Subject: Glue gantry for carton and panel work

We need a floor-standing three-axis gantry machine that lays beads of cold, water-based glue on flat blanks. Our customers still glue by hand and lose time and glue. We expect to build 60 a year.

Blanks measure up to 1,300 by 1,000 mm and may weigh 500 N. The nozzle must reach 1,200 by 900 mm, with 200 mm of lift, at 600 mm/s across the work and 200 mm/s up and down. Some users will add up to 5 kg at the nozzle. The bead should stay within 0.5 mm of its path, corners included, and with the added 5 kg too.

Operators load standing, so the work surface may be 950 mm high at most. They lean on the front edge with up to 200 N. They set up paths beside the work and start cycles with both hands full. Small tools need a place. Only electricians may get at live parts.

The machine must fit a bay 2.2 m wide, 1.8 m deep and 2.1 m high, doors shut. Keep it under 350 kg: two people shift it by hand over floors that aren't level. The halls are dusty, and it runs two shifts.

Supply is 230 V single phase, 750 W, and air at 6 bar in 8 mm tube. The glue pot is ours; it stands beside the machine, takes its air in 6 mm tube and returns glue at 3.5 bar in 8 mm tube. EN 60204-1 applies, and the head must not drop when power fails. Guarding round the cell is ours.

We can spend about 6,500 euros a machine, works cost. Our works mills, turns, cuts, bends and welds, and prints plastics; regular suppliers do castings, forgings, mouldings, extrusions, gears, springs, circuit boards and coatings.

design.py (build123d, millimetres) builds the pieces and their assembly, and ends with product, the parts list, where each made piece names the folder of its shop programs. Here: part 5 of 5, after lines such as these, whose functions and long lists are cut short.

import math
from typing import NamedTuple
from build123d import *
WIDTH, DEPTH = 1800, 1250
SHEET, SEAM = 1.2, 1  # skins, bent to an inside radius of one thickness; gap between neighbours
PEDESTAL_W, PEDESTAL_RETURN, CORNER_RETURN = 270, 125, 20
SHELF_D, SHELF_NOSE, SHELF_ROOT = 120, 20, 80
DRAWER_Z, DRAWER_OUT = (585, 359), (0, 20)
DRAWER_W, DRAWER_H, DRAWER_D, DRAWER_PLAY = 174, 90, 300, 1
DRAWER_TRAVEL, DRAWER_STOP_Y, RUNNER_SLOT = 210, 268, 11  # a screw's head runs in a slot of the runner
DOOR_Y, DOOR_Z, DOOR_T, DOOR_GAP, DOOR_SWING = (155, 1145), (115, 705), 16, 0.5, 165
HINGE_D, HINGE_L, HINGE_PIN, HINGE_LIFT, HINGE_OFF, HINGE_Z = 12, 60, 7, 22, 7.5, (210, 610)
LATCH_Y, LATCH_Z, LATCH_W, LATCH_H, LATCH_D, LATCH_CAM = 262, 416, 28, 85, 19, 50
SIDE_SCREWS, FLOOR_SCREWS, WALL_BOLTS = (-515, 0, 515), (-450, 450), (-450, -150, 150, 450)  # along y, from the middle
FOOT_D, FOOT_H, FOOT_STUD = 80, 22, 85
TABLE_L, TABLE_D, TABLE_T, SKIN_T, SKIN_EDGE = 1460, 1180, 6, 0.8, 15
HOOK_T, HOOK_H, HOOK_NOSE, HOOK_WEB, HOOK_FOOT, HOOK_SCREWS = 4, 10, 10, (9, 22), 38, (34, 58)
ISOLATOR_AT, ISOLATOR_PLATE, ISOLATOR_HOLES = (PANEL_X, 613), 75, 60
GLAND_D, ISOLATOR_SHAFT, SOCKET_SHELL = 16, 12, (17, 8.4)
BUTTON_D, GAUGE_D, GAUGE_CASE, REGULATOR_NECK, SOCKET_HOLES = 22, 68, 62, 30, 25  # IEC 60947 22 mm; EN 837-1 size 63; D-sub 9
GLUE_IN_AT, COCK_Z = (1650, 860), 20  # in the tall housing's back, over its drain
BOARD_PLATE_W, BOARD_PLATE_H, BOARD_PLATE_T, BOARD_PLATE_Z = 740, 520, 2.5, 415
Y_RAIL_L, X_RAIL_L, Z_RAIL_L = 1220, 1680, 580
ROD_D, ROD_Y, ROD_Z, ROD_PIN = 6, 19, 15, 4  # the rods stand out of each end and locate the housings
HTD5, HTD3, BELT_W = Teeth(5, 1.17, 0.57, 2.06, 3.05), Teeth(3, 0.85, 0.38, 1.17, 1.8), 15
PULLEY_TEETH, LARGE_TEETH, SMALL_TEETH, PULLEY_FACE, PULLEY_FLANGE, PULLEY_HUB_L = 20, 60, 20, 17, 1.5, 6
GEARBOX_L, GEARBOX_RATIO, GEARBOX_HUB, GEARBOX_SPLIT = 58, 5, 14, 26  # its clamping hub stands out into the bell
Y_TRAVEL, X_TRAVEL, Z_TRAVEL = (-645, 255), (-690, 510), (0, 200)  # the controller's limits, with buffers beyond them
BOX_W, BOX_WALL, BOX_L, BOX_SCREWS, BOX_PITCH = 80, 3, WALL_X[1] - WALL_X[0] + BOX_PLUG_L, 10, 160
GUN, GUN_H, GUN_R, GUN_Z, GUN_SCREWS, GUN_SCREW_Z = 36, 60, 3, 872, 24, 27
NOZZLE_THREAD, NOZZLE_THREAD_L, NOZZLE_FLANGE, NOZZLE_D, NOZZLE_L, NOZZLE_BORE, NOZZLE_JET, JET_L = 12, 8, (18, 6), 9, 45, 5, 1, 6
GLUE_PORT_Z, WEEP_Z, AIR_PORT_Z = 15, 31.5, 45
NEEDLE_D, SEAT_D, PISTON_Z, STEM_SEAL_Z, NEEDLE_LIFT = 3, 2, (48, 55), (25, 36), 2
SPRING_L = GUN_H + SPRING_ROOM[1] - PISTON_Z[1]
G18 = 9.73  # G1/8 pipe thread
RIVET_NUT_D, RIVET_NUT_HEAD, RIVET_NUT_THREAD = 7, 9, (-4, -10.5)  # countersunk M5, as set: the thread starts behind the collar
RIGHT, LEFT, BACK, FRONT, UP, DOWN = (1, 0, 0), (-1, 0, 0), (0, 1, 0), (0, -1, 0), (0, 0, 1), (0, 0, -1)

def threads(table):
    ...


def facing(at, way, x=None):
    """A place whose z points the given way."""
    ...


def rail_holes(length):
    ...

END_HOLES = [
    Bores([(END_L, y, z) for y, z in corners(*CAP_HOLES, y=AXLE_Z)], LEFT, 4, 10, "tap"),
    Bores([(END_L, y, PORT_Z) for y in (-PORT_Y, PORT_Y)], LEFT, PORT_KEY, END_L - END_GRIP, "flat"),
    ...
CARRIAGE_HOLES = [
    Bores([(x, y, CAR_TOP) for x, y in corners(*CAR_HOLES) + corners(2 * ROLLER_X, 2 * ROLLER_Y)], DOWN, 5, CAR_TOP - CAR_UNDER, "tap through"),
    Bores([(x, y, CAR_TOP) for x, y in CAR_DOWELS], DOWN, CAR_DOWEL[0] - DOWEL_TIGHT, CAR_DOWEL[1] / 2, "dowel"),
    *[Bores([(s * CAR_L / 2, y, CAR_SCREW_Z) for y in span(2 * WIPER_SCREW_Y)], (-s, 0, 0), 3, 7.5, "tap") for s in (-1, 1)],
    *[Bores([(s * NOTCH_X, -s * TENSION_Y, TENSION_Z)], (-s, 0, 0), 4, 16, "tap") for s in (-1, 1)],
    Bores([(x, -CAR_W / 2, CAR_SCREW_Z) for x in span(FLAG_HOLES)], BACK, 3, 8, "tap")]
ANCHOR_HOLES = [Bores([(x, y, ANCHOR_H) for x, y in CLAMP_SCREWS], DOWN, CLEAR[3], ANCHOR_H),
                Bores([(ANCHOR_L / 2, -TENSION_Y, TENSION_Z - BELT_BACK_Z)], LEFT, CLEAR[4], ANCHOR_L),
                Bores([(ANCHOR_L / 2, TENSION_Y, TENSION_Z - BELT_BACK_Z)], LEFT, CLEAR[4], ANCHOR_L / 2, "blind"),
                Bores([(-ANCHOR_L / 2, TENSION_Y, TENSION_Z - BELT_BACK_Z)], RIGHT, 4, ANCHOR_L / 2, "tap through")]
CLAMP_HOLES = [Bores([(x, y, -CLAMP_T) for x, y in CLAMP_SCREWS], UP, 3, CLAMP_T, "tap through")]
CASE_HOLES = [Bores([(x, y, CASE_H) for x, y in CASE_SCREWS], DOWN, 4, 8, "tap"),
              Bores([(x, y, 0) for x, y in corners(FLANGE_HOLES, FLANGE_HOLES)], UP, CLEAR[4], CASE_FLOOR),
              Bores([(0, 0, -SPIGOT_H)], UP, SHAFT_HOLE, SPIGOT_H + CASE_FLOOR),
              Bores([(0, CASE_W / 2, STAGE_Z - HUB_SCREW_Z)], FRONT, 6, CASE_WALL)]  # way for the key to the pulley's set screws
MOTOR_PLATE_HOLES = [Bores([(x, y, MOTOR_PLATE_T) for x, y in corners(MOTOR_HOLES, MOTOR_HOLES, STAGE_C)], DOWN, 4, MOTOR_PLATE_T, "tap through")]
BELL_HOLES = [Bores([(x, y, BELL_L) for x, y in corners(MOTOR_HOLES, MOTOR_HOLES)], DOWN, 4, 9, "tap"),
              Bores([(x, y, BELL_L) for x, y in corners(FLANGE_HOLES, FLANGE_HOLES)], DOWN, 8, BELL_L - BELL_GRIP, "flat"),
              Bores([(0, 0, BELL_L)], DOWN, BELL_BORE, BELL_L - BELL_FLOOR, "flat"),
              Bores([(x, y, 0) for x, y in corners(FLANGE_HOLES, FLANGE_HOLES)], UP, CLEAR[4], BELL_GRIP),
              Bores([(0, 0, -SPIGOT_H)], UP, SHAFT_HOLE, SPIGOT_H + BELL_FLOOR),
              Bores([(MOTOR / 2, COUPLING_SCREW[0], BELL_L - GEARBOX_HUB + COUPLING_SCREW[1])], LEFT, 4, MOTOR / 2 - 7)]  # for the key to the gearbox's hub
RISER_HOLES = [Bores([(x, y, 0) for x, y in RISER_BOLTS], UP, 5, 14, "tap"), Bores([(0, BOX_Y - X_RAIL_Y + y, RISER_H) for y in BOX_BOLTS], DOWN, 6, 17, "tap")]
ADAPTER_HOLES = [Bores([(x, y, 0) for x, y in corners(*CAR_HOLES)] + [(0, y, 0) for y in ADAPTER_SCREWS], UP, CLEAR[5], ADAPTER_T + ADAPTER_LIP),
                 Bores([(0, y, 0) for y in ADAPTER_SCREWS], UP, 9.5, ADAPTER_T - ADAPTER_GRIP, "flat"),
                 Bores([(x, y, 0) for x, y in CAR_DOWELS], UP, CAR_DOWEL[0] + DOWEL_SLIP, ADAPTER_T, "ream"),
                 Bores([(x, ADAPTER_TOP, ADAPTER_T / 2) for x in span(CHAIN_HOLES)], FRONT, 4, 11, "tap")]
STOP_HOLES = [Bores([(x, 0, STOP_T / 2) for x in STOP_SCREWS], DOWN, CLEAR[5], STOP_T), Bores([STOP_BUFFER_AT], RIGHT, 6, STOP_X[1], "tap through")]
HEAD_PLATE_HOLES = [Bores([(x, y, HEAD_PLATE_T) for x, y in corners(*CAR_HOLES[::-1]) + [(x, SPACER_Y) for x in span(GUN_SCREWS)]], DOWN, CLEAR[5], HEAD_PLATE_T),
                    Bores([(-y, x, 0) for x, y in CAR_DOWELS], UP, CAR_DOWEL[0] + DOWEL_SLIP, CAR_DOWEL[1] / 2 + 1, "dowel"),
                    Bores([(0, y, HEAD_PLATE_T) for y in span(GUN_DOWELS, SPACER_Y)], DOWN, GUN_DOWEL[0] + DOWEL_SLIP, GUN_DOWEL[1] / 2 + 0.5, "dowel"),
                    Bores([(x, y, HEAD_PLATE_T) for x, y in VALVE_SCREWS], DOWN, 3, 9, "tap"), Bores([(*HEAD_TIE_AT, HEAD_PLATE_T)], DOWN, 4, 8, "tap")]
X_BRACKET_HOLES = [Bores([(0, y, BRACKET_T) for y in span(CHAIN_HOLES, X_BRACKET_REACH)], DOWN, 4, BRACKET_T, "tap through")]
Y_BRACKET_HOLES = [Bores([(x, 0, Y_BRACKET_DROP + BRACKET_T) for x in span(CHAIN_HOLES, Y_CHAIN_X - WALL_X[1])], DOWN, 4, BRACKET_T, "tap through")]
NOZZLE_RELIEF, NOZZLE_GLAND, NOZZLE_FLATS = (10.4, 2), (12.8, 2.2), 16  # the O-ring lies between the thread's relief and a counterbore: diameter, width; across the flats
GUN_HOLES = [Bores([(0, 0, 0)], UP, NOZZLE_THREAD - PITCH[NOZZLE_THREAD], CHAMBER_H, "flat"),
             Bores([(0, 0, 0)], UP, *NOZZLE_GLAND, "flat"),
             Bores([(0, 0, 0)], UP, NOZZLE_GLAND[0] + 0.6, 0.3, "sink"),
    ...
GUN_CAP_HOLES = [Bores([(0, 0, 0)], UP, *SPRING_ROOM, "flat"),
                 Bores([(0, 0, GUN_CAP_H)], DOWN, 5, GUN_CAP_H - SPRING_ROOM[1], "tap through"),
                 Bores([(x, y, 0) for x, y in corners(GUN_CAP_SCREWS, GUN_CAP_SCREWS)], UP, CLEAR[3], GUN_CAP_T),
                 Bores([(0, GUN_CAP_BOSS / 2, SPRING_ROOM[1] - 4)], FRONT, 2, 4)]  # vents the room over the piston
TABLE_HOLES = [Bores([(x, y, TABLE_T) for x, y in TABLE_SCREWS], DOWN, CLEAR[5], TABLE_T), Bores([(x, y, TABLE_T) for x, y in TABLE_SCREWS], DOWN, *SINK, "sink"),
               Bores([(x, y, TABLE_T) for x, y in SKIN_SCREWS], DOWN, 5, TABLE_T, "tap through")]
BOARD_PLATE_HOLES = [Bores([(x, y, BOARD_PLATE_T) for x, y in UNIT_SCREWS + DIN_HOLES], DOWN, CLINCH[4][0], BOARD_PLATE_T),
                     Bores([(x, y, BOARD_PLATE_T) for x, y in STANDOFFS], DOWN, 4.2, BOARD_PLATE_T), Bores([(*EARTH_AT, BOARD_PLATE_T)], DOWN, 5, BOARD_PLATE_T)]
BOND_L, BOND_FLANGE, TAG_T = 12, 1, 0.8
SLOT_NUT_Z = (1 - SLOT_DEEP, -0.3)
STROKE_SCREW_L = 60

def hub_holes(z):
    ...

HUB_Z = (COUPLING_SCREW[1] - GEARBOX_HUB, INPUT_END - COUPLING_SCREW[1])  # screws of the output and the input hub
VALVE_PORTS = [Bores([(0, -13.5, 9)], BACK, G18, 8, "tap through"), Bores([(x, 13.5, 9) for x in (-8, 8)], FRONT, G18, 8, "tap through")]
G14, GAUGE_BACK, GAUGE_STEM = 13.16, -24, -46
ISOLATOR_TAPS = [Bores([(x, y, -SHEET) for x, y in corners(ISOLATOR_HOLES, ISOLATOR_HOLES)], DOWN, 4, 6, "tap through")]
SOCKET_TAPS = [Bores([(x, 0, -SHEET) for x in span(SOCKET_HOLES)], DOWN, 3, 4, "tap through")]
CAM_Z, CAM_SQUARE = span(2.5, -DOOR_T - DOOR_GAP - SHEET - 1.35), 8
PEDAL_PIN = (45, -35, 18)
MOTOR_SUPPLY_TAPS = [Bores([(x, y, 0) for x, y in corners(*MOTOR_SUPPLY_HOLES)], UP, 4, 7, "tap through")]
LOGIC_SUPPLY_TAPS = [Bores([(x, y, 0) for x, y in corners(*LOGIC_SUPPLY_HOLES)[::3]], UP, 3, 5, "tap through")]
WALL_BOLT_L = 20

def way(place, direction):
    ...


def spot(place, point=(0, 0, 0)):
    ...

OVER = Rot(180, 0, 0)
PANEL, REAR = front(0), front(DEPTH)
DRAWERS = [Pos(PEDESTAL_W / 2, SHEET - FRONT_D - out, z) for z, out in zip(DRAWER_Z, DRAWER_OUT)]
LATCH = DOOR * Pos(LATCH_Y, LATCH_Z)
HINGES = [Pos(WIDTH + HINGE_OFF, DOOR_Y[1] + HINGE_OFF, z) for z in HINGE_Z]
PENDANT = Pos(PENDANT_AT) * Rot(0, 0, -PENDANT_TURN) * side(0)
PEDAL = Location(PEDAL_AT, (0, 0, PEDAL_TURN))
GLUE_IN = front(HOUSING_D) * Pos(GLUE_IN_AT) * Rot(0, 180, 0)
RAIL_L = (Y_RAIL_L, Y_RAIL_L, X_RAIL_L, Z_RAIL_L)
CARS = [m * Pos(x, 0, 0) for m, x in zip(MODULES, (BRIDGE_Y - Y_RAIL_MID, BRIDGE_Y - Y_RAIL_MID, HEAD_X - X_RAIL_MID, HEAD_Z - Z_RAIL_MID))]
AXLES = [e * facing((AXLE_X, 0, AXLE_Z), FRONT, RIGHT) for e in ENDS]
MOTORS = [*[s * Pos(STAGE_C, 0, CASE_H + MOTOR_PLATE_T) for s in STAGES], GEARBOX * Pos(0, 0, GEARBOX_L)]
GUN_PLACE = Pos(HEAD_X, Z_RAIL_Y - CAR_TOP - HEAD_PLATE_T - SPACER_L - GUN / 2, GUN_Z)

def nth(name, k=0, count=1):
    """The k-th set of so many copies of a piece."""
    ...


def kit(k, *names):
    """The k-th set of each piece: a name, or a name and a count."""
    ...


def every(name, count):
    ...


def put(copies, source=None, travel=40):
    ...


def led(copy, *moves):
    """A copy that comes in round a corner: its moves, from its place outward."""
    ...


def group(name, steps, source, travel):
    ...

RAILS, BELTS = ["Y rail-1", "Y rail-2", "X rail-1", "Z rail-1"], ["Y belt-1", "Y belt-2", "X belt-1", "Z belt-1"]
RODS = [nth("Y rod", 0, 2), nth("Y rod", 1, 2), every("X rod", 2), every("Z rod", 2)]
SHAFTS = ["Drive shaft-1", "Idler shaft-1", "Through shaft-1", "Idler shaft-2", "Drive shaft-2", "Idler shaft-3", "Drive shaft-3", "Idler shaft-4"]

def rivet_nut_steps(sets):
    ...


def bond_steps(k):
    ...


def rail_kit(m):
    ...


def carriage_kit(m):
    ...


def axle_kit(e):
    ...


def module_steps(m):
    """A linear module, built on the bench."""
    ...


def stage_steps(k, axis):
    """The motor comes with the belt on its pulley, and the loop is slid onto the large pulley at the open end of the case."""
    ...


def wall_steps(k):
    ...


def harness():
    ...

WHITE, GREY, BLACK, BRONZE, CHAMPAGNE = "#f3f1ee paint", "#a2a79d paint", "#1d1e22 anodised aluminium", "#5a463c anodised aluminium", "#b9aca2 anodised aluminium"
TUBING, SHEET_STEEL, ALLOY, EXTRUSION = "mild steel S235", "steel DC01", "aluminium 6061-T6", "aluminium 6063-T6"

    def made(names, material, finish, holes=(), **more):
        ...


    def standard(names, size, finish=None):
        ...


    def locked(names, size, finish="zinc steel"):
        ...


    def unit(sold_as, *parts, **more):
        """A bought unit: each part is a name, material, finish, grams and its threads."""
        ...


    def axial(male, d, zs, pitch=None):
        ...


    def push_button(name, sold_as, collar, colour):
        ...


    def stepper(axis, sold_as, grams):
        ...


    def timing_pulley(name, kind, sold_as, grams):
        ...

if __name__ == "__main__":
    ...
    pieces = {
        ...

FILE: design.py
        **made("Front panel, Ledge, Shelf, Shelf soffit, Shelf end, Drawer, Drawer front, Door, Door tab, Wall panel, Housing cover", SHEET_STEEL, GREY), **made("X tray", "aluminium 5052-H32", GREY),
        **made("Rating plate", "stainless steel 304", "#7d817c stainless steel"), **made("Table skin", "stainless steel 304", "#3b3a3c stainless steel"),
        **made("Table plate", ALLOY, "aluminium", TABLE_HOLES), **made("Table shim", ALLOY, "aluminium"),
        **made("Pendant back, Pendant front", "PA12", "#505254 plastic"), **made("End cap", "ABS", "#1b1e28 plastic"),
        **made("Electrical plate", "galvanised steel DX51D", "zinc steel", BOARD_PLATE_HOLES), **made("Interface board", "FR4", "green plastic"),
        **made("Y rail", EXTRUSION, BRONZE, rail_holes(Y_RAIL_L), set=True), **made("X rail", EXTRUSION, CHAMPAGNE, rail_holes(X_RAIL_L), set=True), **made("Z rail", EXTRUSION, CHAMPAGNE, rail_holes(Z_RAIL_L), set=True),
        **made("Bridge beam", EXTRUSION, CHAMPAGNE), **made("Beam plug", ALLOY, "aluminium"), **made("Belt cover", ALLOY, BLACK),
        **made("End housing", ALLOY, BLACK, END_HOLES), **made("Carriage", ALLOY, BLACK, CARRIAGE_HOLES), **made("Belt anchor", ALLOY, BLACK, ANCHOR_HOLES), **made("Belt clamp", ALLOY, BLACK, CLAMP_HOLES),
        **made("Drive case", ALLOY, BLACK, CASE_HOLES), **made("Motor plate", ALLOY, BLACK, MOTOR_PLATE_HOLES), **made("Motor bell", ALLOY, BLACK, BELL_HOLES),
        **made("Riser", ALLOY, BLACK, RISER_HOLES), **made("Riser foot", ALLOY, BLACK), **made("Travel stop", ALLOY, BLACK, STOP_HOLES), **made("Z adapter", ALLOY, BLACK, ADAPTER_HOLES),
        **made("Idler shaft, Drive shaft, Through shaft", "steel C45", "blackened steel"), **made("Cross shaft", "stainless steel 304", "stainless steel"),
        **made("Roller bush, Eccentric bush", "free-cutting steel 11SMnPb30", "blackened steel"), **made("Wiper", "acetal (POM)", "black plastic"), **made("Home flag", SHEET_STEEL, "blackened steel"),
        **made("X chain bracket", TUBING, "black paint", X_BRACKET_HOLES), **made("Y chain bracket", TUBING, "black paint", Y_BRACKET_HOLES),
        **made("Head plate", ALLOY, "#e9e9e6 anodised aluminium", HEAD_PLATE_HOLES), **made("Gun spacer", ALLOY, "anodised aluminium"), **made("Gun cap", ALLOY, "anodised aluminium", GUN_CAP_HOLES),
        **made("Gun body", "stainless steel 303", "stainless steel", GUN_HOLES), **made("Needle", "stainless steel 420", "stainless steel"), **made("Needle spring", "stainless steel 304", "stainless steel"),
        **made("Nozzle", "stainless steel 303", "stainless steel", threads=[axial(True, NOZZLE_THREAD, (NOZZLE_RELIEF[1], NOZZLE_THREAD_L))]),
        **standard("Floor screw, Left panel screw, Rear panel screw, Ledge screw, Wall panel screw, Inner side screw, Housing floor screw, Electrical plate screw", "ISO7380 M5x16", "zinc steel"),
        **standard("Shelf screw, Skin screw, Cover screw, Hook screw", "ISO7380 M5x10", "zinc steel"), **standard("Cap screw", "ISO4762 M4x12", "zinc steel"), **standard("Pendant screw", "ISO4762 M3x10", "zinc steel"),
        **standard("Unit screw, Drive supply screw", "ISO7380 M4x8"), **standard("Socket screw, Logic supply screw, Board screw", "ISO7380 M3x6"), **standard("Fan screw", "ISO7380 M4x35"),
        **standard("Table screw", "ISO10642 M5x30"), **standard("Castor screw", "ISO7380 M6x12"), **standard("Isolator screw", "ISO7380 M4x12", "zinc steel"),
        # the gantry's screws go in with medium thread lock, except those through the ABS caps, which it would crack
        **locked("Seat screw, Housing screw, Sensor screw", "ISO4762 M5x16"), **locked("Riser foot screw", "ISO4762 M5x20"), **locked("Adapter screw", "ISO4762 M5x25"),
        **locked("Bridge screw", "ISO4762 M6x55"), **locked("X rail screw", "ISO4762 M5x8"), **locked("Travel stop screw", "ISO4762 M5x35", "black steel"), **locked("Drawer stop screw", "ISO4762 M5x6"),
        **locked("Case screw, Motor plate screw, Motor screw, Bracket screw", "ISO4762 M4x12"), **locked("Wiper screw, Gun cap screw", "ISO4762 M3x10"),
        **locked("Chain end screw", "ISO7380 M4x10"), **locked("Tie screw, Belt cover screw", "ISO7380 M4x8"), **locked("Flag screw", "ISO7380 M3x6"), **locked("Riser screw", "ISO10642 M5x20"), **locked("Tray screw", "ISO7380 M5x16"),
        **locked("Head plate screw", "ISO7380 M5x25"), **locked("Tension screw", "ISO7380 M4x40"), **locked("Lock screw", "ISO4026 M4x16"), **locked("Clamp screw", "ISO4762 M3x18"),
        **locked("Bell screw", "ISO4762 M4x16"), **locked("Gearbox screw", "ISO4762 M4x70"), **locked("Z rail screw", "ISO4762 M5x10"), **locked("Gun screw", "ISO4762 M5x60"), **locked("Valve screw", "ISO4762 M3x25", "stainless steel A2"),
        **standard("Foot nut", "ISO4032 M16", "zinc steel"), **standard("Stroke lock nut", "ISO4032 M5", "zinc steel"), **standard("Chain end nut, Fan nut", "ISO10511 M4"), **standard("Rivet", "RIVET 3x2", "aluminium"),
        **standard("Cover nut, Drawer nut", "CLINCH M5"), **standard("Unit nut", "CLINCH M4"), **standard("Standoff", "STANDOFF M3x10"), **standard("Earth stud", "STUD M5x16"), **standard("Pendant insert", "INSERT M3x6"),
        **standard("Bearing inner ring, Bearing outer ring", "BEARING 6001"),
        **standard("Stem O-ring", "ORING 5x1.5"), **standard("Piston O-ring", "ORING 19x1.5"), **standard("Nozzle sealing ring", "ORING 10x1.5"),  # FKM, greased
        **standard("Carriage dowel", "ISO2338 5x16"), **standard("Gun dowel", "ISO2338 4x12"),
        **unit("blind rivet nut M5, countersunk head, sheet 1.5-4, steel", *[(name, "zinc steel", "zinc steel", 1.8, axial(False, 5, RIVET_NUT_THREAD)) for name in ("Rivet nut", "Tray nut")], set=True),
        **unit("weld stud M5 x 12, ISO 13918 PT, steel 4.8, copper plated", ("Bond stud", TUBING, "copper plated steel", 1.6, axial(True, 5, (2, BOND_L)))),
        **unit("serrated flange nut DIN 6923 M5", *[(name, "steel", "zinc steel", 1.8, axial(False, 5, (0, 5))) for name in ("Earth nut", "Bond nut")]),
        **unit("cable tie 4.8 x 160 on a screw mount M4", ("Bridge cable tie", "PA6", "black plastic", 2)), **unit("cable tie 4.8 x 120 on a screw mount M4", ("Head cable tie", "PA6", "black plastic", 1.5)),
        **unit("cable gland M16 x 1.5, for cable of 5 to 8", ("Cable gland", "PA6", "black plastic", 7, axial(True, GLAND_D, (0, -8), 1.5))),
        **unit("panel lock nut M16 x 1.5", ("Panel nut", "brass", "black steel", 5, axial(False, GLAND_D, (0, 4), 1.5))),
        **unit("flange bolt DIN 6921 M10 x 20, 8.8", ("Wall bolt", "steel", "zinc steel", 27, axial(True, 10, (0, -WALL_BOLT_L)))),
        **unit("serrated flange nut DIN 6923 M10", ("Wall nut", "steel", "zinc steel", 11, axial(False, 10, (0, 10)))),
        **unit("flanged button screw ISO 7380-2 M5 x 25, thread lock", ("Roller screw", "steel", "blackened steel", 5, axial(True, 5, (0, -25)))),
        **unit("T-slot nut with spring ball, slot 5, M5, steel", ("Slot nut", "steel", "zinc steel", 4, axial(False, 5, SLOT_NUT_Z))),
        **unit("cable clip for slot 5", ("Lead clip", "PA6", "black plastic", 4)),
        **unit("membrane cable entry grommet, 14 leads, cut-out 36 x 112, IP65", ("Cable entry grommet", "rubber", "grey rubber", 60)),

        **unit("knurled screw M5 x 60, stainless", ("Stroke screw", "stainless steel", "stainless steel", 21, axial(True, 5, (0, -STROKE_SCREW_L)))),
        **unit("bore circlip DIN 472 28 x 1.2, groove 29.4 x 1.3", ("Circlip", "spring steel", "blackened spring steel", 1.8), flexible=True),
        **unit("levelling foot M16 x 85, steel base 80, 800 kg", ("Levelling foot", "zinc steel", "zinc steel", 330, axial(True, 16, (FOOT_H, FOOT_H + FOOT_STUD)))),
        **unit("heavy swivel castor, top plate 60 x 60, 50 x 20 nylon, 120 kg", ("Castor fork", "zinc steel", "zinc steel", 240), ("Castor wheel", "PA6", "black plastic", 40)),
        **unit("weld-on lift-off hinge with webs, drop section 12 x 60, 30 kg a pair", ("Hinge pin half", TUBING, WHITE, 32), ("Hinge door half", TUBING, GREY, 19)),
        **unit("quarter-turn cabinet cam latch 19, cam 50, sunk insert for an 8 mm triangular key", ("Latch body", "zinc die-cast", "chrome", 60, axial(True, LATCH_D, (0, -DOOR_T), 1)), ("Latch nut", "zinc steel", "zinc steel", 6, axial(False, LATCH_D, (0, 4), 1)),
               ("Latch spindle", "zinc die-cast", "chrome", 22, axial(False, 4, (CAM_Z[0], CAM_Z[0] + 10))), ("Latch cam", "zinc steel", "zinc steel", 17), ("Latch screw", "zinc steel", "zinc steel", 2, axial(True, 4, (0, -8)))),
        **unit("snap-in flush pull 100 x 20", ("Drawer pull", "ABS", "#8d908a plastic", 8), flexible=True),
        **unit("closed rubber grommet for a 25 mm hole, 1.2 mm panel", ("Grommet", "rubber", "black rubber", 2)),
        **unit("rubber buffer 10 x 6, 70 Shore A, stud M4", ("Buffer", "rubber", "black rubber", 2, axial(True, 4, (0, -8)))),
        **unit("rubber stop buffer 20 x 20, 55 Shore A, one stud M6 x 10", ("Travel stop buffer", "rubber", "black rubber", 13, axial(True, 6, (0, -10)))),
        **unit("U-groove track roller LFR 50/8-6, sealed ball bearing 8 x 24 x 11, 3.7 kN", ("Roller", "bearing steel 100Cr6", "ground steel", 25)),
        **{name: piece for axis, length in zip("YXZ", RAIL_L[1:]) for name, piece in {
            **unit(f"hardened chromed guide shaft 6 h6 x {length + 2 * ROD_PIN}", (f"{axis} rod", "hardened shaft steel", "chrome", round(0.222 * length))),
            **unit(f"timing belt HTD 5M, 15 wide, steel cords, open, {2 * length + 170} long", (f"{axis} belt", "rubber", "#2e2622 rubber", round(0.13 * length)), flexible=True)}.items()},
        **unit("timing belt HTD 3M, 15 wide, endless, 270 long, 90 teeth", ("Stage belt", "rubber", "black rubber", 11), flexible=True),
        **timing_pulley("Pulley", "axis", "timing pulley HTD 5M, 20 teeth, 15 mm belt, bore 14", 34),
        **timing_pulley("Large pulley", "large", "timing pulley HTD 3M, 60 teeth, 15 mm belt, bore 12, no flanges", 135),
        **timing_pulley("Small pulley", "small", "timing pulley HTD 3M, 20 teeth, 15 mm belt, bore 8", 14),
        **unit("clamp coupling 25 x 34, bores 12 and 12, with its screws, 12 N m", ("Shaft coupling", "aluminium", "aluminium", 35)),
        **unit("planetary gearbox NEMA 23, 5:1, 10 N m, hollow clamping hubs 8 in and 12 out", ("Gearbox case", "aluminium", "#222325 paint", 420), ("Gearbox output", "steel", "ground steel", 170, *threads(hub_holes(HUB_Z[0]))),
               ("Gearbox input", "steel", "ground steel", 120, *threads(hub_holes(HUB_Z[1]))), ("Gearbox hub screw", "steel 12.9", "black steel", 1, axial(True, 3, (0, -8)))),
        **stepper("Y", "closed-loop stepper motor NEMA 23, 57 x 112, 3 N m, 4.2 A, with 1000-line encoder", 1700),
        **stepper("X", "closed-loop stepper motor NEMA 23, 57 x 76, 2 N m, 4 A, with 1000-line encoder", 1200),
        **stepper("Z", "closed-loop stepper motor NEMA 23, 57 x 56, 1.2 N m, 4 A, with 1000-line encoder and spring-applied brake 2 N m 24 V", 1200),
        **unit("inductive home sensor 17 x 17, NPN, 24 V, 4 mm", ("Home sensor", "PBT", "black plastic", 25)),
        **unit("drag chain 24 x 58, radius 65, 1000 long, with two end brackets and tie combs", ("Drag chain end", "PA6", "black plastic", 18)),  # Y shortened to 760; the links are drawn with the cables
        **unit("pneumatic solenoid valve 3/2, G1/8, 24 V DC 3 W, closed at rest", ("Solenoid valve", "aluminium", "#2a2b2d paint", 51, *threads(VALVE_PORTS)), ("Solenoid valve coil", "PA6 over copper", "black plastic", 55)),
        **unit("push-in pneumatic fitting G1/8, 6 mm tube, straight, 10 bar", ("Valve fitting", "brass", "nickel", 14, axial(True, G18, (0, -6)))),
        **unit("push-in elbow G1/8, 8 mm tube, swivelling, stainless, 10 bar", ("Glue elbow", "stainless steel 316", "stainless steel", 18, axial(True, G18, (0, -6)))),
        **unit("slim push-in elbow M5, 6 mm tube, body 10.5, 10 bar", ("Air elbow", "brass", "black plastic", 6, axial(True, 5, (0, -4)))),
        **unit("push-in bulkhead union M16, 6 mm tube, 10 bar", ("Bulkhead union", "brass", "nickel", 35, axial(True, GLAND_D, (0, -22), 1.5))),
        **unit("bulkhead ball cock M16, push-in ends for 8 mm tube, stainless, 10 bar", ("Glue cock", "stainless steel 316", "stainless steel", 110, axial(True, GLAND_D, (0, -22), 1.5)),
               ("Glue cock lever", "stainless steel 316", "#2f62b5 plastic", 20)),
        **unit("air filter 5 micron, bulkhead outlet M16, push-in ports for 8 mm tube, 10 bar", ("Air filter", "aluminium", "aluminium", 180, axial(True, GLAND_D, (0, -20), 1.5))),
        **unit("push-in triple branch, 8 mm stem, three 8 mm ports, 10 bar", ("Air branch", "PBT", "black plastic", 18)),
        **unit("air pressure switch 24 V, 2 to 8 bar, 8 mm stem", ("Pressure switch", "PBT", "black plastic", 25)),
        **unit("push-in fitting, female G1/4, 6 mm tube, 10 bar", ("Gauge fitting", "brass", "nickel", 24, axial(False, G14, (GAUGE_STEM + 10, GAUGE_STEM - 1.5), 1.337))),
        **unit("panel air regulator 0.5 to 8 bar, neck M30, push-in ports: 8 mm inlet, 6 mm outlet and gauge", ("Regulator", "aluminium", "black plastic", 180, axial(True, REGULATOR_NECK, (-SHEET, 20), 1.5)),
               ("Regulator nut", "POM", "#8e1c22 plastic", 9, axial(False, REGULATOR_NECK, (0, 17), 1.5))),
        **unit("back-entry panel pressure gauge 63, 0 to 10 bar, G1/4, with rear clamp", ("Gauge case", "steel", "#35373a paint", 95, axial(True, G14, (GAUGE_BACK, GAUGE_STEM), 1.337)), ("Gauge dial", "aluminium", "#e4e7ee paint", 5),
               ("Gauge glass", "acrylic", "clear", 3), ("Gauge clamp", "zinc steel", "zinc steel", 40, axial(False, G14, (GAUGE_BACK - 2, GAUGE_BACK - 9), 1.337))),
        **unit("mains isolator, rotary cam switch 32 A 400 V, 0-1, plate 75 x 75", ("Isolator plate", "PA6", "#e9a821 plastic", 24), ("Isolator knob", "PA6", "#c3161c plastic", 35),
               ("Isolator switch", "PA6 V0", "black plastic", 160, *threads(ISOLATOR_TAPS))),
        **push_button("Stop button", "emergency stop button 22 mm, low 40 mm mushroom, twist release, 2 NC", "chrome", "#d0282c plastic"),
        **push_button("Upper stop button", "emergency stop button 22 mm, low 30 mm mushroom, twist release, 2 NC", "chrome", "#b52a26 plastic"),
        **push_button("Start button", "industrial push button 22 mm, momentary, 29 mm head in a 36 mm collar, 1 NO", "black plastic", "#109a50 plastic"),
        **unit("signal lamp 22 mm, LED, 24 V AC/DC, green, screw terminals", ("Signal lamp", "PC", "#3aa86a plastic", 18, axial(True, BUTTON_D, (0, -16), 1.5)),
               ("Signal lamp nut", "PA6", "black plastic", 2, axial(False, BUTTON_D, (0, 6), 1.5))),
        **unit("D-sub 9 panel socket", ("Pendant socket", "steel", "nickel", 8, *threads(SOCKET_TAPS))), **unit("D-sub 9 plug with hood", ("Pendant plug", "ABS", "#a9acb0 plastic", 20)),
        **unit("foot switch, momentary, 10 A 250 V, 70 x 110", ("Pedal base", "ABS", "black plastic", 100), ("Pedal treadle", "ABS", "#2b2c2b plastic", 30)),
        **unit("touch screen panel 7 inch, 24 V 6 W, RS-232", ("Touch screen", "ABS", "#2f3032 plastic", 520)),
        **unit("axial fan 120 x 120 x 25, 24 V 4 W, 135 m3/h", ("Fan frame", "PBT", "black plastic", 100), ("Fan rotor", "PBT", "dark grey plastic", 70)),
        **unit("closed-loop stepper driver 48 V, 6 A peak", ("Stepper driver", "aluminium", "black paint", 280)),
        **unit("three-axis dispensing motion controller 24 V 8 W, 24 inputs, 6 outputs", ("Motion controller", "steel", "dark grey paint", 520)),
        **unit("mains filter 250 V 10 A", ("Mains filter", "steel", "nickel", 200)), **unit("top hat rail EN 60715 35 x 7.5, 400 long", ("DIN rail", "zinc steel", "zinc steel", 135)),
        **unit("circuit breaker 2-pole C10, 230 V, DIN rail clip", ("Circuit breaker", "PA6 V0", "white plastic", 220)),
        **unit("contactor 3-pole 9 A (20 A at 48 V DC), mirror contact, coil 24 V DC with diode, DIN rail clip", ("Contactor", "PA6 V0", "dark grey plastic", 350)),
        **unit("safety relay, two channels, 24 V, two instant contacts and two delayed by 0.1 to 3 s, set to 0.3 s, DIN rail clip", ("Safety relay", "PA6 V0", "#e3c020 plastic", 190)),
        **unit("crimp ring terminal M5 for 2.5 mm2", *[(name, "copper", "tin", 1) for name in ("Earth terminal", "Bond terminal")]),
        **unit("terminal blocks 16 x 4 mm2, six for earth, DIN rail clip", ("Terminal blocks", "PA6 V0", "grey plastic", 130)),
        **unit("mains terminal blocks L, N, PE, 4 mm2, finger-safe with warning cover, DIN rail clip", ("Mains terminals", "PA6 V0", "#e3c020 plastic", 45)),
        **unit("enclosed power supply 48 V 600 W, 12.5 A, 225 x 124 x 41, with terminal cover", ("Drive supply", "aluminium", "aluminium", 980, *threads(MOTOR_SUPPLY_TAPS))),
        **unit("enclosed power supply 24 V 108 W, 4.5 A, 129 x 97 x 30, with terminal cover", ("Logic supply", "aluminium", "aluminium", 340, *threads(LOGIC_SUPPLY_TAPS)))}

    def joined(how, first, *others):
        return [[other, first, how] for other in others]

    low_cross, top_cross = every("Floor bearer", 4), every("Wall bearer", 2) + every("Table bearer", 5)
    din_units = kit(0, "Circuit breaker", "Mains terminals", "Contactor", "Safety relay", "Terminal blocks")
    nut_tubes = [*[low_cross[k] for k in (0, 1, 3) for _ in FLOOR_SCREWS], *[copy for copy in every("Table bearer", 5) for _ in SIDE_SCREWS], *["Floor bearer-1", "Wall bearer-1"] * 3,
                 *[f"Post-{k}" for k in (3, 3, 4, 4, 5, 5)], *["Low rail-2"] * 3, *["Top rail-2"] * 2, *["Low rail-1"] * 3, *[f"Post-{k}" for k in (8, 8, 9, 9)],
                 *kit(0, "Wall sill", "Wall beam") * 6, *kit(1, "Wall sill", "Wall beam") * 3, *["Wall beam-2"] * 3]
    joins = [  # tubes are MIG welded, skins TIG welded and stitched to them
        *joined("weld", "Low rail-1", *low_cross, "Post-1", "Post-2", "Corner pad-1", "Corner pad-3", "Left pedestal-1", "Right pedestal-1"),
        *joined("weld", "Low rail-2", *low_cross, "Post-3", "Post-4", "Post-5", "Corner pad-2", "Corner pad-4"),
        *joined("weld", "Top rail-1", *top_cross, "Post-1", "Post-2", "Left pedestal-1"), *joined("weld", "Top rail-2", *top_cross, "Post-3", "Post-4", "Post-5"),
        *joined("weld", "Floor bearer-1", "Corner pad-1", "Corner pad-2"), *joined("weld", "Floor bearer-4", "Corner pad-3", "Corner pad-4", "Post-6", "Post-7"), *joined("weld", "Table bearer-5", "Post-6", "Post-7"),
        *joined("weld", "Floor bearer-3", "Post-8", "Post-9"), *joined("weld", "Wall bearer-2", "Post-8", "Post-9"),
        *joined("weld", "Right pedestal-1", "Floor bearer-4", "Post-5", "Post-6", "Post-7", *every("Hinge pin half", 2)),
        *joined("weld", "Left pedestal-1", "Post-1", *every("Drawer runner", 4)), *joined("weld", "Runner stay-1", "Wall bearer-1", "Table bearer-1", *every("Drawer runner", 4)),
        *[join for k in (0, 1) for post in nth("Wall post", k, 2) for join in joined("weld", post, *kit(k, "Wall sill", "Wall beam", "Rail seat"))],
        *[[*kit(k, "Rail seat", "Wall beam"), "weld"] for k in (0, 1)], *[[*kit(k, "Drawer front", "Drawer"), "weld"] for k in (0, 1)], *[[*kit(k, "Drawer pull", "Drawer front"), "snap"] for k in (0, 1)],
        *joined("weld", "Door-1", "Door tab-1", *every("Hinge door half", 2)), *joined("weld", "Ledge-1", "Front panel-1"),
        *joined("weld", "Shelf-1", "Shelf soffit-1", *every("Shelf end", 2), *every("Shelf pad", 5)), *joined("weld", "Shelf soffit-1", *every("Shelf end", 2)),
        *joined("weld", "Housing inner side-1", "Y tray-1", "Housing wrap-1", "Housing back-1"), *joined("weld", "Housing side-1", "Housing wrap-1", "Housing back-1"), *joined("weld", "Housing wrap-1", "Housing back-1"),
        *joined("weld", "Housing floor-1", *kit(0, "Housing inner side", "Housing side", "Housing wrap", "Housing back")),
        *[[sheet, stud, "weld"] for stud, sheet in zip(every("Bond stud", 4), ("Right pedestal-1", "Housing wrap-1", "Rear panel-1", "Door-1"))],  # masked in coating
        *[[copy, tube_copy, "stake"] for copy, tube_copy in zip(every("Rivet nut", len(nut_tubes)), nut_tubes)], *joined("stake", "Bridge beam-1", *every("Tray nut", 5)),
        *[join for k in (0, 1) for join in joined("press", f"Drawer-{k + 1}", f"Drawer nut-{k + 1}") + joined("press", f"Carriage-{k + 3}", *nth("Carriage dowel", k, 2))],
        *joined("press", "Gun spacer-1", *every("Gun dowel", 4)),
        *joined("press", "Housing side-1", *every("Cover nut", 6)), *joined("press", "Electrical plate-1", "Earth stud-1", *every("Standoff", 4), *every("Unit nut", 12)),
        *joined("press", "Pendant front-1", *every("Pendant insert", 8)),  # melted in
        *joined("press", "Pendant socket-1", "Pendant plug-1"), *joined("press", "Air filter-1", "Air branch-1"), *joined("press", "Air branch-1", "Pressure switch-1"),  # plugged in by hand, held by contacts and by a collet
        *joined("clamp", "DIN rail-1", *din_units), *joined("clamp", "Z rail-1", *every("Lead clip", 2)),
        *[[*kit(k, "Gauge glass", "Gauge case"), "crimp"] for k in (0, 1)], *joined("rests", "Pendant hook-1", "Pendant back-1"), *joined("rests", "Ledge-1", "Pedal base-1"),
        *[join for rail_copy, rods in zip(RAILS, RODS) for join in joined("crimp", rail_copy, *rods)],  # the lips of the extrusion are rolled shut on the rods
        *[join for e, shaft in enumerate(SHAFTS) for join in joined("press", shaft, *nth("Bearing inner ring", e, 2))],
        *[[clamp, shaft, "clamp"] for clamp, shafts in (("Shaft coupling-1", (SHAFTS[0], "Cross shaft-1")), ("Shaft coupling-2", (SHAFTS[2], "Cross shaft-1"))) for shaft in shafts],
        ["Gearbox output-1", SHAFTS[6], "clamp"], ["Gearbox input-1", "Z rotor-1", "clamp"]]

    bodies = {
        "frame": [],
        "bridge": [*carriage_kit(0), *carriage_kit(1), *rail_kit(2), *kit(1, "Drive case", ("Case screw", 4), "Stage belt", "Motor plate", ("Motor plate screw", 4), ("Motor screw", 4), ("Chain end nut", 2)),
                   *kit(1, "Belt cover", ("Belt cover screw", 2)), *kit(0, "Bridge beam", ("Beam plug", 2), ("X rail screw", BOX_SCREWS), ("Tray nut", 5)),
                   *kit(0, "X motor", ("Riser foot", 2), ("Riser", 2), ("Riser screw", 8), ("Riser foot screw", 8), ("Bridge screw", 4), "Y chain bracket", "X tray", ("Tray screw", 5), "Bridge cable tie", "Tie screw"),
                   *kit(1, "Drag chain end", ("Chain end screw", 2)), *kit(2, "Drag chain end", ("Chain end screw", 2))],
        "X carriage": [*carriage_kit(2), *rail_kit(3), *kit(0, ("Buffer", 2), "Gearbox case", ("Gearbox screw", 4), ("Lead clip", 2)), *kit(3, "Drag chain end", ("Chain end screw", 2)),
                       *kit(0, "Z motor", "Motor bell", ("Bell screw", 4), "Z adapter", ("Adapter screw", 4), ("Z rail screw", 3), "X chain bracket", ("Bracket screw", 2))],
        "head": [*carriage_kit(3), "Tie screw-2", *kit(0, "Head cable tie", "Head plate", ("Head plate screw", 4), "Gun spacer", ("Gun dowel", 4), ("Gun screw", 2), "Gun body", "Nozzle", "Nozzle sealing ring", "Needle spring", "Gun cap", ("Gun cap screw", 4),
                                        "Stroke screw", "Stroke lock nut", "Glue elbow", "Air elbow", "Solenoid valve", "Solenoid valve coil", ("Valve screw", 2), ("Valve fitting", 2))],
        "needle": kit(0, "Needle", ("Stem O-ring", 2), "Piston O-ring"),
        "Y shaft": [*axle_kit(0), *axle_kit(2), *kit(0, "Cross shaft", ("Shaft coupling", 2), "Large pulley", "Large pulley screws")],
        "X shaft": [*axle_kit(4), *kit(1, "Large pulley", "Large pulley screws")],
        "Z shaft": [*axle_kit(6), "Gearbox output-1", "Gearbox hub screw-1"], "Z rotor": ["Z rotor-1", "Gearbox input-1", "Gearbox hub screw-2"],
        "left Y idler": axle_kit(1), "right Y idler": axle_kit(3), "X idler": axle_kit(5), "Z idler": axle_kit(7),
        "Y rotor": ["Y rotor-1", *kit(0, "Small pulley", "Small pulley screws")], "X rotor": ["X rotor-1", *kit(1, "Small pulley", "Small pulley screws")],
        **{name: kit(k, "Drawer", "Drawer front", "Drawer pull", "Drawer nut", "Drawer stop screw") for k, name in enumerate(("upper drawer", "lower drawer"))},
        "door": kit(0, "Door", "Door tab", ("Hinge door half", 2), "Latch body", "Latch nut") + kit(3, "Bond stud", "Bond terminal", "Bond nut"),
        "latch": kit(0, "Latch spindle", "Latch cam", "Latch screw"), "isolator": ["Isolator knob-1"], "pedal": ["Pedal treadle-1"], "glue cock": ["Glue cock lever-1"]}

    def slide(name, base, moves, place, axis, travel, **more):
        return {"name": name, "type": "slide", "on": base, "moves": moves, "at": spot(place), "axis": axis, "range": travel, **more}

    def hinge(name, base, place, **more):
        return {"name": name, "type": "hinge", "on": base, "moves": name, "at": spot(place), "axis": way(place, UP), **more}

    def belted(follows, drive, ratio, first, second, belt_copy):
        return {"follows": follows, "drive": drive, "ratio": ratio, "between": [first, second], "belt": belt_copy}

    TURN_PER_MM, REDUCTION = -360 / (PULLEY_TEETH * HTD5.pitch), LARGE_TEETH / SMALL_TEETH
    pendant_out, pendant_in = way(PENDANT, UP), way(PENDANT, DOWN)
    order = [
        # base weldment, feet and floor
        put("Low rail-1"), put(low_cross, BACK), put("Low rail-2", BACK), put(every("Corner pad", 4), DOWN), put(every("Post", 9), UP), put(every("Top rail", 2), UP), put(top_cross, UP, 60),
        put("Left pedestal-1", FRONT, 150), put("Right pedestal-1", FRONT, DEPTH + 20), put(every("Drawer runner", 4), BACK), put("Runner stay-1", BACK), put(every("Hinge pin half", 2), RIGHT),
        put("Bond stud-1", BACK, DEPTH), *rivet_nut_steps(range(6)),
        *[step for k in range(4) for step in group(f"foot {k + 1}", [put(nth("Levelling foot", k)), put(nth("Foot nut", k), UP, 60)], DOWN, 50)],
        put(every("Castor fork", 4) + every("Castor wheel", 4), DOWN), put(every("Castor screw", 16), DOWN, 15),
        put("Floor panel-1", LEFT, WIDTH), put(every("Floor screw", 6), UP),
        # electrics and controls
        led("Pendant socket-1", (0, 40, 0), (-60, 0, 0), (0, DEPTH, 0)), put(kit(0, "Isolator switch", ("Regulator", 2)), BACK, DEPTH + 60),
        put(kit(0, "Isolator plate", "Isolator knob", "Stop button collar", "Stop button head", "Start button collar", "Start button head", "Signal lamp", ("Gauge case", 2), ("Gauge dial", 2), ("Gauge glass", 2),
                ("Regulator nut", 2), ("Socket screw", 2)) + ["Cable gland-2"], FRONT, 60),
        put(kit(0, "Stop button contacts", "Start button contacts", "Signal lamp nut", ("Gauge clamp", 2)) + ["Panel nut-2"], BACK, DEPTH), put(every("Isolator screw", 4), FRONT),
        put(["Bond terminal-1", *every("Gauge fitting", 2)], BACK, DEPTH), put("Bond nut-1", BACK),
        {"group": "electrical plate", "steps": [
            put("Electrical plate-1"), put(["Earth stud-1", *every("Standoff", 4), *every("Unit nut", 12)], LEFT),
            put(kit(0, ("Stepper driver", 3), "Motion controller", "Mains filter", "DIN rail", "Drive supply", "Logic supply", "Interface board", "Earth terminal"), RIGHT),
            put(kit(0, ("Unit screw", 12), ("Board screw", 4), "Earth nut"), RIGHT, 100), put(kit(0, ("Drive supply screw", 4), ("Logic supply screw", 2)), LEFT), put(din_units, FRONT, BOARD_PLATE_W)]},
        led("@electrical plate", (15, 0, 0), (0, DEPTH, 0)), put(every("Electrical plate screw", 4), RIGHT),
        # walls and Y axis
        *wall_steps(0), *wall_steps(1),
        *group("left Y module", module_steps(0), UP, 60), put(every("Seat screw", 5), DOWN, 70),
        put("Shaft coupling-1", RIGHT), put("Cross shaft-1", RIGHT), put("Shaft coupling-2", RIGHT),
        *group("right Y module", module_steps(1) + stage_steps(0, "Y"), RIGHT, 120), put(nth("Seat screw", 1, 5), DOWN, 70),
        # bridge
        *[step for k in (0, 1) for step in group(f"riser {k + 1}", [put(nth("Riser", k)), put(nth("Riser foot", k), DOWN), put(nth("Riser screw", k, 4), DOWN)], UP, 40)],
        *group("Y chain bracket", [put("Y chain bracket-1"), put("Drag chain end-3", UP), put(nth("Chain end screw", 2, 2), UP)], RIGHT, 60), put(every("Riser foot screw", 8), UP),
        *group("X module", [*module_steps(2), *stage_steps(1, "X"), *group("bridge beam", [put("Bridge beam-1"), put(every("Tray nut", 5), BACK), put("Beam plug-1", LEFT, 60), put("Beam plug-2", RIGHT, 60)], BACK, 40),
                            put(every("X rail screw", BOX_SCREWS), BACK, BOX_W + 20)], UP, 220),
        put(every("Bridge screw", 4), UP, 60), put("Bridge cable tie-1", UP), put("Tie screw-1", UP),
        *group("X tray", [put("X tray-1"), put("Drag chain end-2", UP, 80), put(nth("Chain end screw", 1, 2), UP, 80), put(nth("Chain end nut", 1, 2), DOWN)], BACK, 40), put(every("Tray screw", 5), BACK, 80),
        # Z axis
        *group("Z module", [*module_steps(3), put("Motor bell-1", RIGHT), put(every("Bell screw", 4), RIGHT, 100), put(kit(0, "Gearbox case", "Gearbox output", "Gearbox input", ("Gearbox hub screw", 2)), RIGHT), put(["Z motor-1", "Z rotor-1"], RIGHT),
                            put(every("Gearbox screw", 4), RIGHT, 190), put("Z adapter-1", BACK), put(every("Z rail screw", 3), BACK)], FRONT, 40),
        put(every("Adapter screw", 4), FRONT, 80), put("X chain bracket-1", BACK), put(every("Bracket screw", 2), UP), put("Drag chain end-4", UP), put(nth("Chain end screw", 3, 2), UP),
        # housing, skins, table, door and drawers
        *group("tall housing", [
            put("Housing inner side-1"), put(["Y tray-1", "Housing floor-1"], RIGHT), *group("housing wrap", [put("Housing wrap-1"), *bond_steps(1)], RIGHT, 220), put("Housing back-1", BACK),
            *group("housing side", [put("Housing side-1"), put(every("Cover nut", 6), LEFT)], RIGHT, 40), put(["Glue cock-1", "Glue cock lever-1"], BACK), led("Panel nut-5", (0, -150, 0), (0, 0, 100), (PEDESTAL_W, 0, 0))], RIGHT, 260),
        put(every("Inner side screw", 3), RIGHT, PEDESTAL_W), put(every("Housing floor screw", 3), UP), put("Cable entry grommet-1", UP),
        put("Drag chain end-1", UP, 60), put(every("Chain end screw", 2), UP, 60), put(every("Chain end nut", 2), DOWN),
        put(["Upper stop button collar-1", "Upper stop button head-1"], FRONT), led("Upper stop button contacts-1", (0, 150, 0), (PEDESTAL_W, 0, 0)),
        *group("front panel", [put("Front panel-1"), put("Ledge-1", DOWN), put("Rating plate-1", FRONT), put(every("Rivet", 4), FRONT)], FRONT, 150), put(every("Ledge screw", 3), FRONT),
        *group("shelf", [put("Shelf-1"), put(every("Shelf pad", 5), DOWN, SHELF_ROOT), put("Shelf soffit-1", DOWN), put("Shelf end-1", LEFT), put("Shelf end-2", RIGHT)], FRONT, 40),
        put(every("Shelf screw", 4), BACK, 60), led("Shelf screw-5", (0, 100, 0), (0, 0, -60), (0, DEPTH, 0)),
        put(every("Wall panel", 2), LEFT), put("Wall panel-3", RIGHT), put(kit(0, ("Wall panel screw", 12), ("Grommet", 2)), LEFT), put(kit(2, ("Wall panel screw", 6), "Grommet"), RIGHT),
        put(every("Table shim", 4), FRONT, DEPTH), put("Table plate-1", FRONT, DEPTH + SHELF_D), put(every("Table screw", 12), UP), led("Table skin-1", (0, 0, SKIN_EDGE), (0, -DEPTH - SHELF_D, 0)), put(every("Skin screw", 4), UP),
        {"group": "door", "steps": [put("Door-1"), put(every("Hinge door half", 2), BACK), put("Door tab-1", LEFT), *bond_steps(3), put(["Latch body-1", "Latch spindle-1"], RIGHT), put("Latch nut-1", LEFT)]},
        {**led("@door", (0, 0, HINGE_LIFT + 3), (100, 0, 0)), "turn": {"at": spot(HINGES[0]), "axis": UP, "angle": 90}},
        *[led(copy, (-60, 0, 0), (0, DEPTH, 0)) for copy in kit(0, "Latch cam", "Latch screw")],
        *group("rear panel", [put("Rear panel-1"), *bond_steps(2), put(["Fan frame-1", "Fan rotor-1"], FRONT), put(["Cable gland-1", "Air filter-1", "Bulkhead union-1", *every("Fan screw", 4)], BACK),
                              put(["Panel nut-1", "Panel nut-4", "Panel nut-6", *every("Fan nut", 4)], FRONT), put("Air branch-1", FRONT), put("Pressure switch-1", FRONT)], BACK, 260),
        *[step for k in (0, 1) for step in group(f"drawer {k + 1}", [put(nth("Drawer", k)), put(nth("Drawer nut", k), RIGHT), put(nth("Drawer front", k), FRONT), put(nth("Drawer pull", k), FRONT)], FRONT, DRAWER_D + SHELF_D)],
        put(every("Drawer stop screw", 2), LEFT, 80), put(every("Rear panel screw", 11), BACK), put("Left panel-1", LEFT), put(every("Left panel screw", 6), LEFT),
        put(["Housing cover-1", "Pendant hook-1"], RIGHT), put(kit(0, ("Cover screw", 4), ("Hook screw", 2)), RIGHT),
        # head, pendant and pedal
        *group("head", [
            put("Gun body-1"), *group("nozzle", [put("Nozzle-1"), put("Nozzle sealing ring-1", UP)], DOWN, 40),
            *group("needle", [put("Needle-1"), put(every("Stem O-ring", 2), DOWN, 90), put("Piston O-ring-1", UP)], UP, 110),
            put("Needle spring-1", UP), put("Gun cap-1", UP), put(every("Gun cap screw", 4), UP), put("Stroke lock nut-1", UP), put("Stroke screw-1", UP, 60), put("Glue elbow-1", FRONT), put("Air elbow-1", RIGHT),
            *group("gun spacer", [put("Gun spacer-1"), put(nth("Gun dowel", 0, 2), BACK), put(nth("Gun dowel", 1, 2), FRONT)], BACK, 40), put("Head plate-1", BACK), put(every("Gun screw", 2), BACK, 70),
            put(["Solenoid valve-1", "Solenoid valve coil-1"], FRONT), put(every("Valve screw", 2), FRONT), put("Valve fitting-1", DOWN), put("Valve fitting-2", UP)], FRONT, 40),
        put(every("Head plate screw", 4), FRONT), put("Head cable tie-1", FRONT), put("Tie screw-2", FRONT),
        {"group": "pendant", "steps": [
            put("Pendant front-1"), put(every("Pendant insert", 8), pendant_in), put("Touch screen-1", pendant_in), put(nth("Pendant screw", 1, 4), pendant_in),
            *group("pendant back", [put("Pendant back-1"), put("Cable gland-3", DOWN), put("Panel nut-3", UP)], pendant_in, 40), put(every("Pendant screw", 4), pendant_in, 60)]},
        led("@pendant", (0, 0, HOOK_NOSE + 1), [100 * v for v in pendant_out]),
        put("Pendant plug-1", FRONT), put(["Pedal base-1", "Pedal treadle-1"], UP)]

    product = {
        "name": "Cartesian gantry glue dispensing robot",
        "yearly": 60,
        "pieces": pieces,
        "bodies": bodies,
        "joins": joins,
        "joints": [
            slide("Y", "frame", "bridge", CARS[1], BACK, Y_TRAVEL), slide("X", "bridge", "X carriage", CARS[2], RIGHT, X_TRAVEL), slide("Z", "X carriage", "head", CARS[3], UP, Z_TRAVEL),
            slide("needle", "head", "needle", GUN_PLACE, UP, (0, NEEDLE_LIFT), holds_by="load"),  # air lifts it, the spring shuts it
            hinge("Y shaft", "frame", AXLES[2]), hinge("left Y idler", "frame", AXLES[1] * OVER), hinge("right Y idler", "frame", AXLES[3] * OVER), hinge("Y rotor", "frame", MOTORS[0]),
            hinge("X shaft", "bridge", AXLES[4]), hinge("X idler", "bridge", AXLES[5] * OVER), hinge("X rotor", "bridge", MOTORS[1]),
            hinge("Z shaft", "X carriage", AXLES[6]), hinge("Z idler", "X carriage", AXLES[7] * OVER), hinge("Z rotor", "X carriage", MOTORS[2]),
            *[slide(name, "frame", name, place, FRONT, (-out, DRAWER_TRAVEL - out)) for name, place, out in zip(("upper drawer", "lower drawer"), DRAWERS, DRAWER_OUT)],
            hinge("door", "frame", HINGES[0], range=(0, DOOR_SWING), after={"latch": 90}, lifts_off=True), hinge("latch", "door", LATCH, range=(0, 90), holds_by=["Latch spindle-1", "Latch body-1"]),
            hinge("isolator", "frame", PANEL * Pos(ISOLATOR_AT), range=(-90, 0), holds_by=["Isolator knob-1", "Isolator switch-1"]),
            hinge("glue cock", "frame", GLUE_IN * facing((0, 0, COCK_Z), BACK), range=(0, 90), holds_by=["Glue cock lever-1", "Glue cock-1"]),
            hinge("pedal", "frame", PEDAL * facing(PEDAL_PIN, FRONT), range=(0, 4), holds_by=["Pedal treadle-1", "Pedal base-1"])],  # its own spring returns it
        "stops": [{"joint": "needle", "at": 0, "between": ["Needle-1", "Nozzle-1"]}, {"joint": "needle", "at": NEEDLE_LIFT, "between": ["Needle-1", "Stroke screw-1"]},
                  *[{"joint": name, "at": -DRAWER_OUT[k], "between": [f"Drawer front-{k + 1}", "Left pedestal-1"]} for k, name in enumerate(("upper drawer", "lower drawer"))],
                  *[{"joint": name, "at": DRAWER_TRAVEL - DRAWER_OUT[k], "between": [f"Drawer stop screw-{k + 1}", f"Drawer runner-{2 * k + 1}"]} for k, name in enumerate(("upper drawer", "lower drawer"))]],
        "couples": [
            belted("Y shaft", "Y", TURN_PER_MM, "Pulley-3", "Belt clamp-3", BELTS[1]), belted("X shaft", "X", TURN_PER_MM, "Pulley-5", "Belt clamp-5", BELTS[2]), belted("Z shaft", "Z", TURN_PER_MM, "Pulley-7", "Belt clamp-7", BELTS[3]),
            *[belted(idler, shaft, 1, f"Pulley-{2 * m + 2}", f"Pulley-{2 * m + 1}", BELTS[m])
              for m, (idler, shaft) in enumerate((("left Y idler", "Y shaft"), ("right Y idler", "Y shaft"), ("X idler", "X shaft"), ("Z idler", "Z shaft")))],
            *[belted(f"{axis} rotor", f"{axis} shaft", REDUCTION, *kit(k, "Small pulley", "Large pulley", "Stage belt")) for k, axis in enumerate("YX")],
            {"follows": "Z rotor", "drive": "Z shaft", "ratio": GEARBOX_RATIO, "between": ["Gearbox input-1", "Gearbox output-1"], "unit": True}],
        "springs": [{"copy": "Needle spring-1", "from": ["head", spot(GUN_PLACE, (0, 0, PISTON_Z[1] + SPRING_L))], "to": ["needle", spot(GUN_PLACE, (0, 0, PISTON_Z[1]))]}],
        # Forces at the belt: 0.3 of the holding torque lasts at 1,080 rpm (Y, X), 0.5 at 600 rpm (Z, less 5% in its gearbox); the peak is 0.8 of it.
        # With the payload, Y asks 140 N and X 88 N at 3 m/s2, and Z 120 N at 2 m/s2. The brake holds 630 N, against 33 N of head and 49 N of payload.
        "drives": [{"joint": "Y", "by": ["Y motor-1", "Y rotor-1"], "rated": 170, "peak": 450, "speed": 600},
                   {"joint": "X", "by": ["X motor-1", "X rotor-1"], "rated": 115, "peak": 300, "speed": 600},
                   {"joint": "Z", "by": ["Z motor-1", "Z rotor-1"], "rated": 175, "peak": 285, "speed": 200, "brake": True}],
        "tools": [{"on": "Nozzle-1", "at": spot(GUN_PLACE, (0, 0, -NOZZLE_L)), "payload_kg": 5}],
        # 230 V, 4 A: gland, covered mains terminals, isolator, C10 breaker, filter, then the logic supply, and through two poles of the contactor the drive supply.
        # Earth: a wire of its own to a stud on the electrical plate, the frame, the tall housing, the rear panel and the door; the gantry by a core of each motor's power lead.
        # 48 V, 12.5 A, from the drive supply through the contactor's third pole: drivers 1, 2, 3 (6 A peak) feed the Z, X, Y motors (4 to 4.2 A), each by a power lead and an encoder lead.
        # 24 V, 4.5 A, from the logic supply: controller, pendant, safety relay, contactor coil, lamp, fan, pressure switch, and the interface board (fused, 1 A).
        # Interface board: outputs for the gun's valve (0.13 A) and the Z brake (0.25 A), each by its own lead; inputs from three home sensors and the pedal, passed on to the controller.
        # The Z driver's brake output, which conducts only while its motor holds, lifts the brake and frees the valve by the board's ready plug.
        # Both stop buttons open both channels of the safety relay (stop category 1). Its instant contacts drop brake and valve, and open the controller's stop input:
        # that ends the program, clears the outputs and ramps X and Y down. After 0.3 s (0.2 for the ramp, 0.1 for the controller's reaction) its delayed contacts open the drivers' enable inputs and the contactor.
        # The green button resets the relay through the contactor's mirror contact, and starts nothing: the controller waits for the drivers' ready signals, homing and the pedal.
        # Air: filter, branch, and two regulators with their gauges: 6 bar through the valve to the gun (it opens fully from 4.2), 3.5 bar to the glue pot, which stands apart.
        # Glue: from the cock in the tall housing's back, in one length of tube to the gun; it never enters the electrics' bay.
        "cables": harness(),
        "order": order,
        "show": [{"move": {"Z": 180}, "seconds": 1}, {"move": {"X": -380, "Y": -480}, "seconds": 1}, {"move": {"Z": 0}, "seconds": 1}, {"move": {"needle": NEEDLE_LIFT}, "seconds": 0.1},
                 {"move": {"X": 350}, "seconds": 1.3}, {"move": {"Y": 0}, "seconds": 0.9}, {"move": {"X": 0}, "seconds": 0.7}, {"move": {"needle": 0}, "seconds": 0.1}],
        "carries": [{"on": ["Table skin-1"], "newtons": 500}, {"on": ["Shelf-1"], "newtons": 200}],
        "spec": {"grams": 270000,
                 "volts": 230, "watts": 750,
                 "flows": [{"of": "water-based glue", "bar": 3.5, "in": spot(GUN_PLACE, (0, 8 - GUN / 2, GLUE_PORT_Z)), "out": spot(GUN_PLACE, (0, 0, 1 - NOZZLE_L)), "open": {"needle": NEEDLE_LIFT}, "shut": {"needle": 0}, "bore": 0.8}]}}
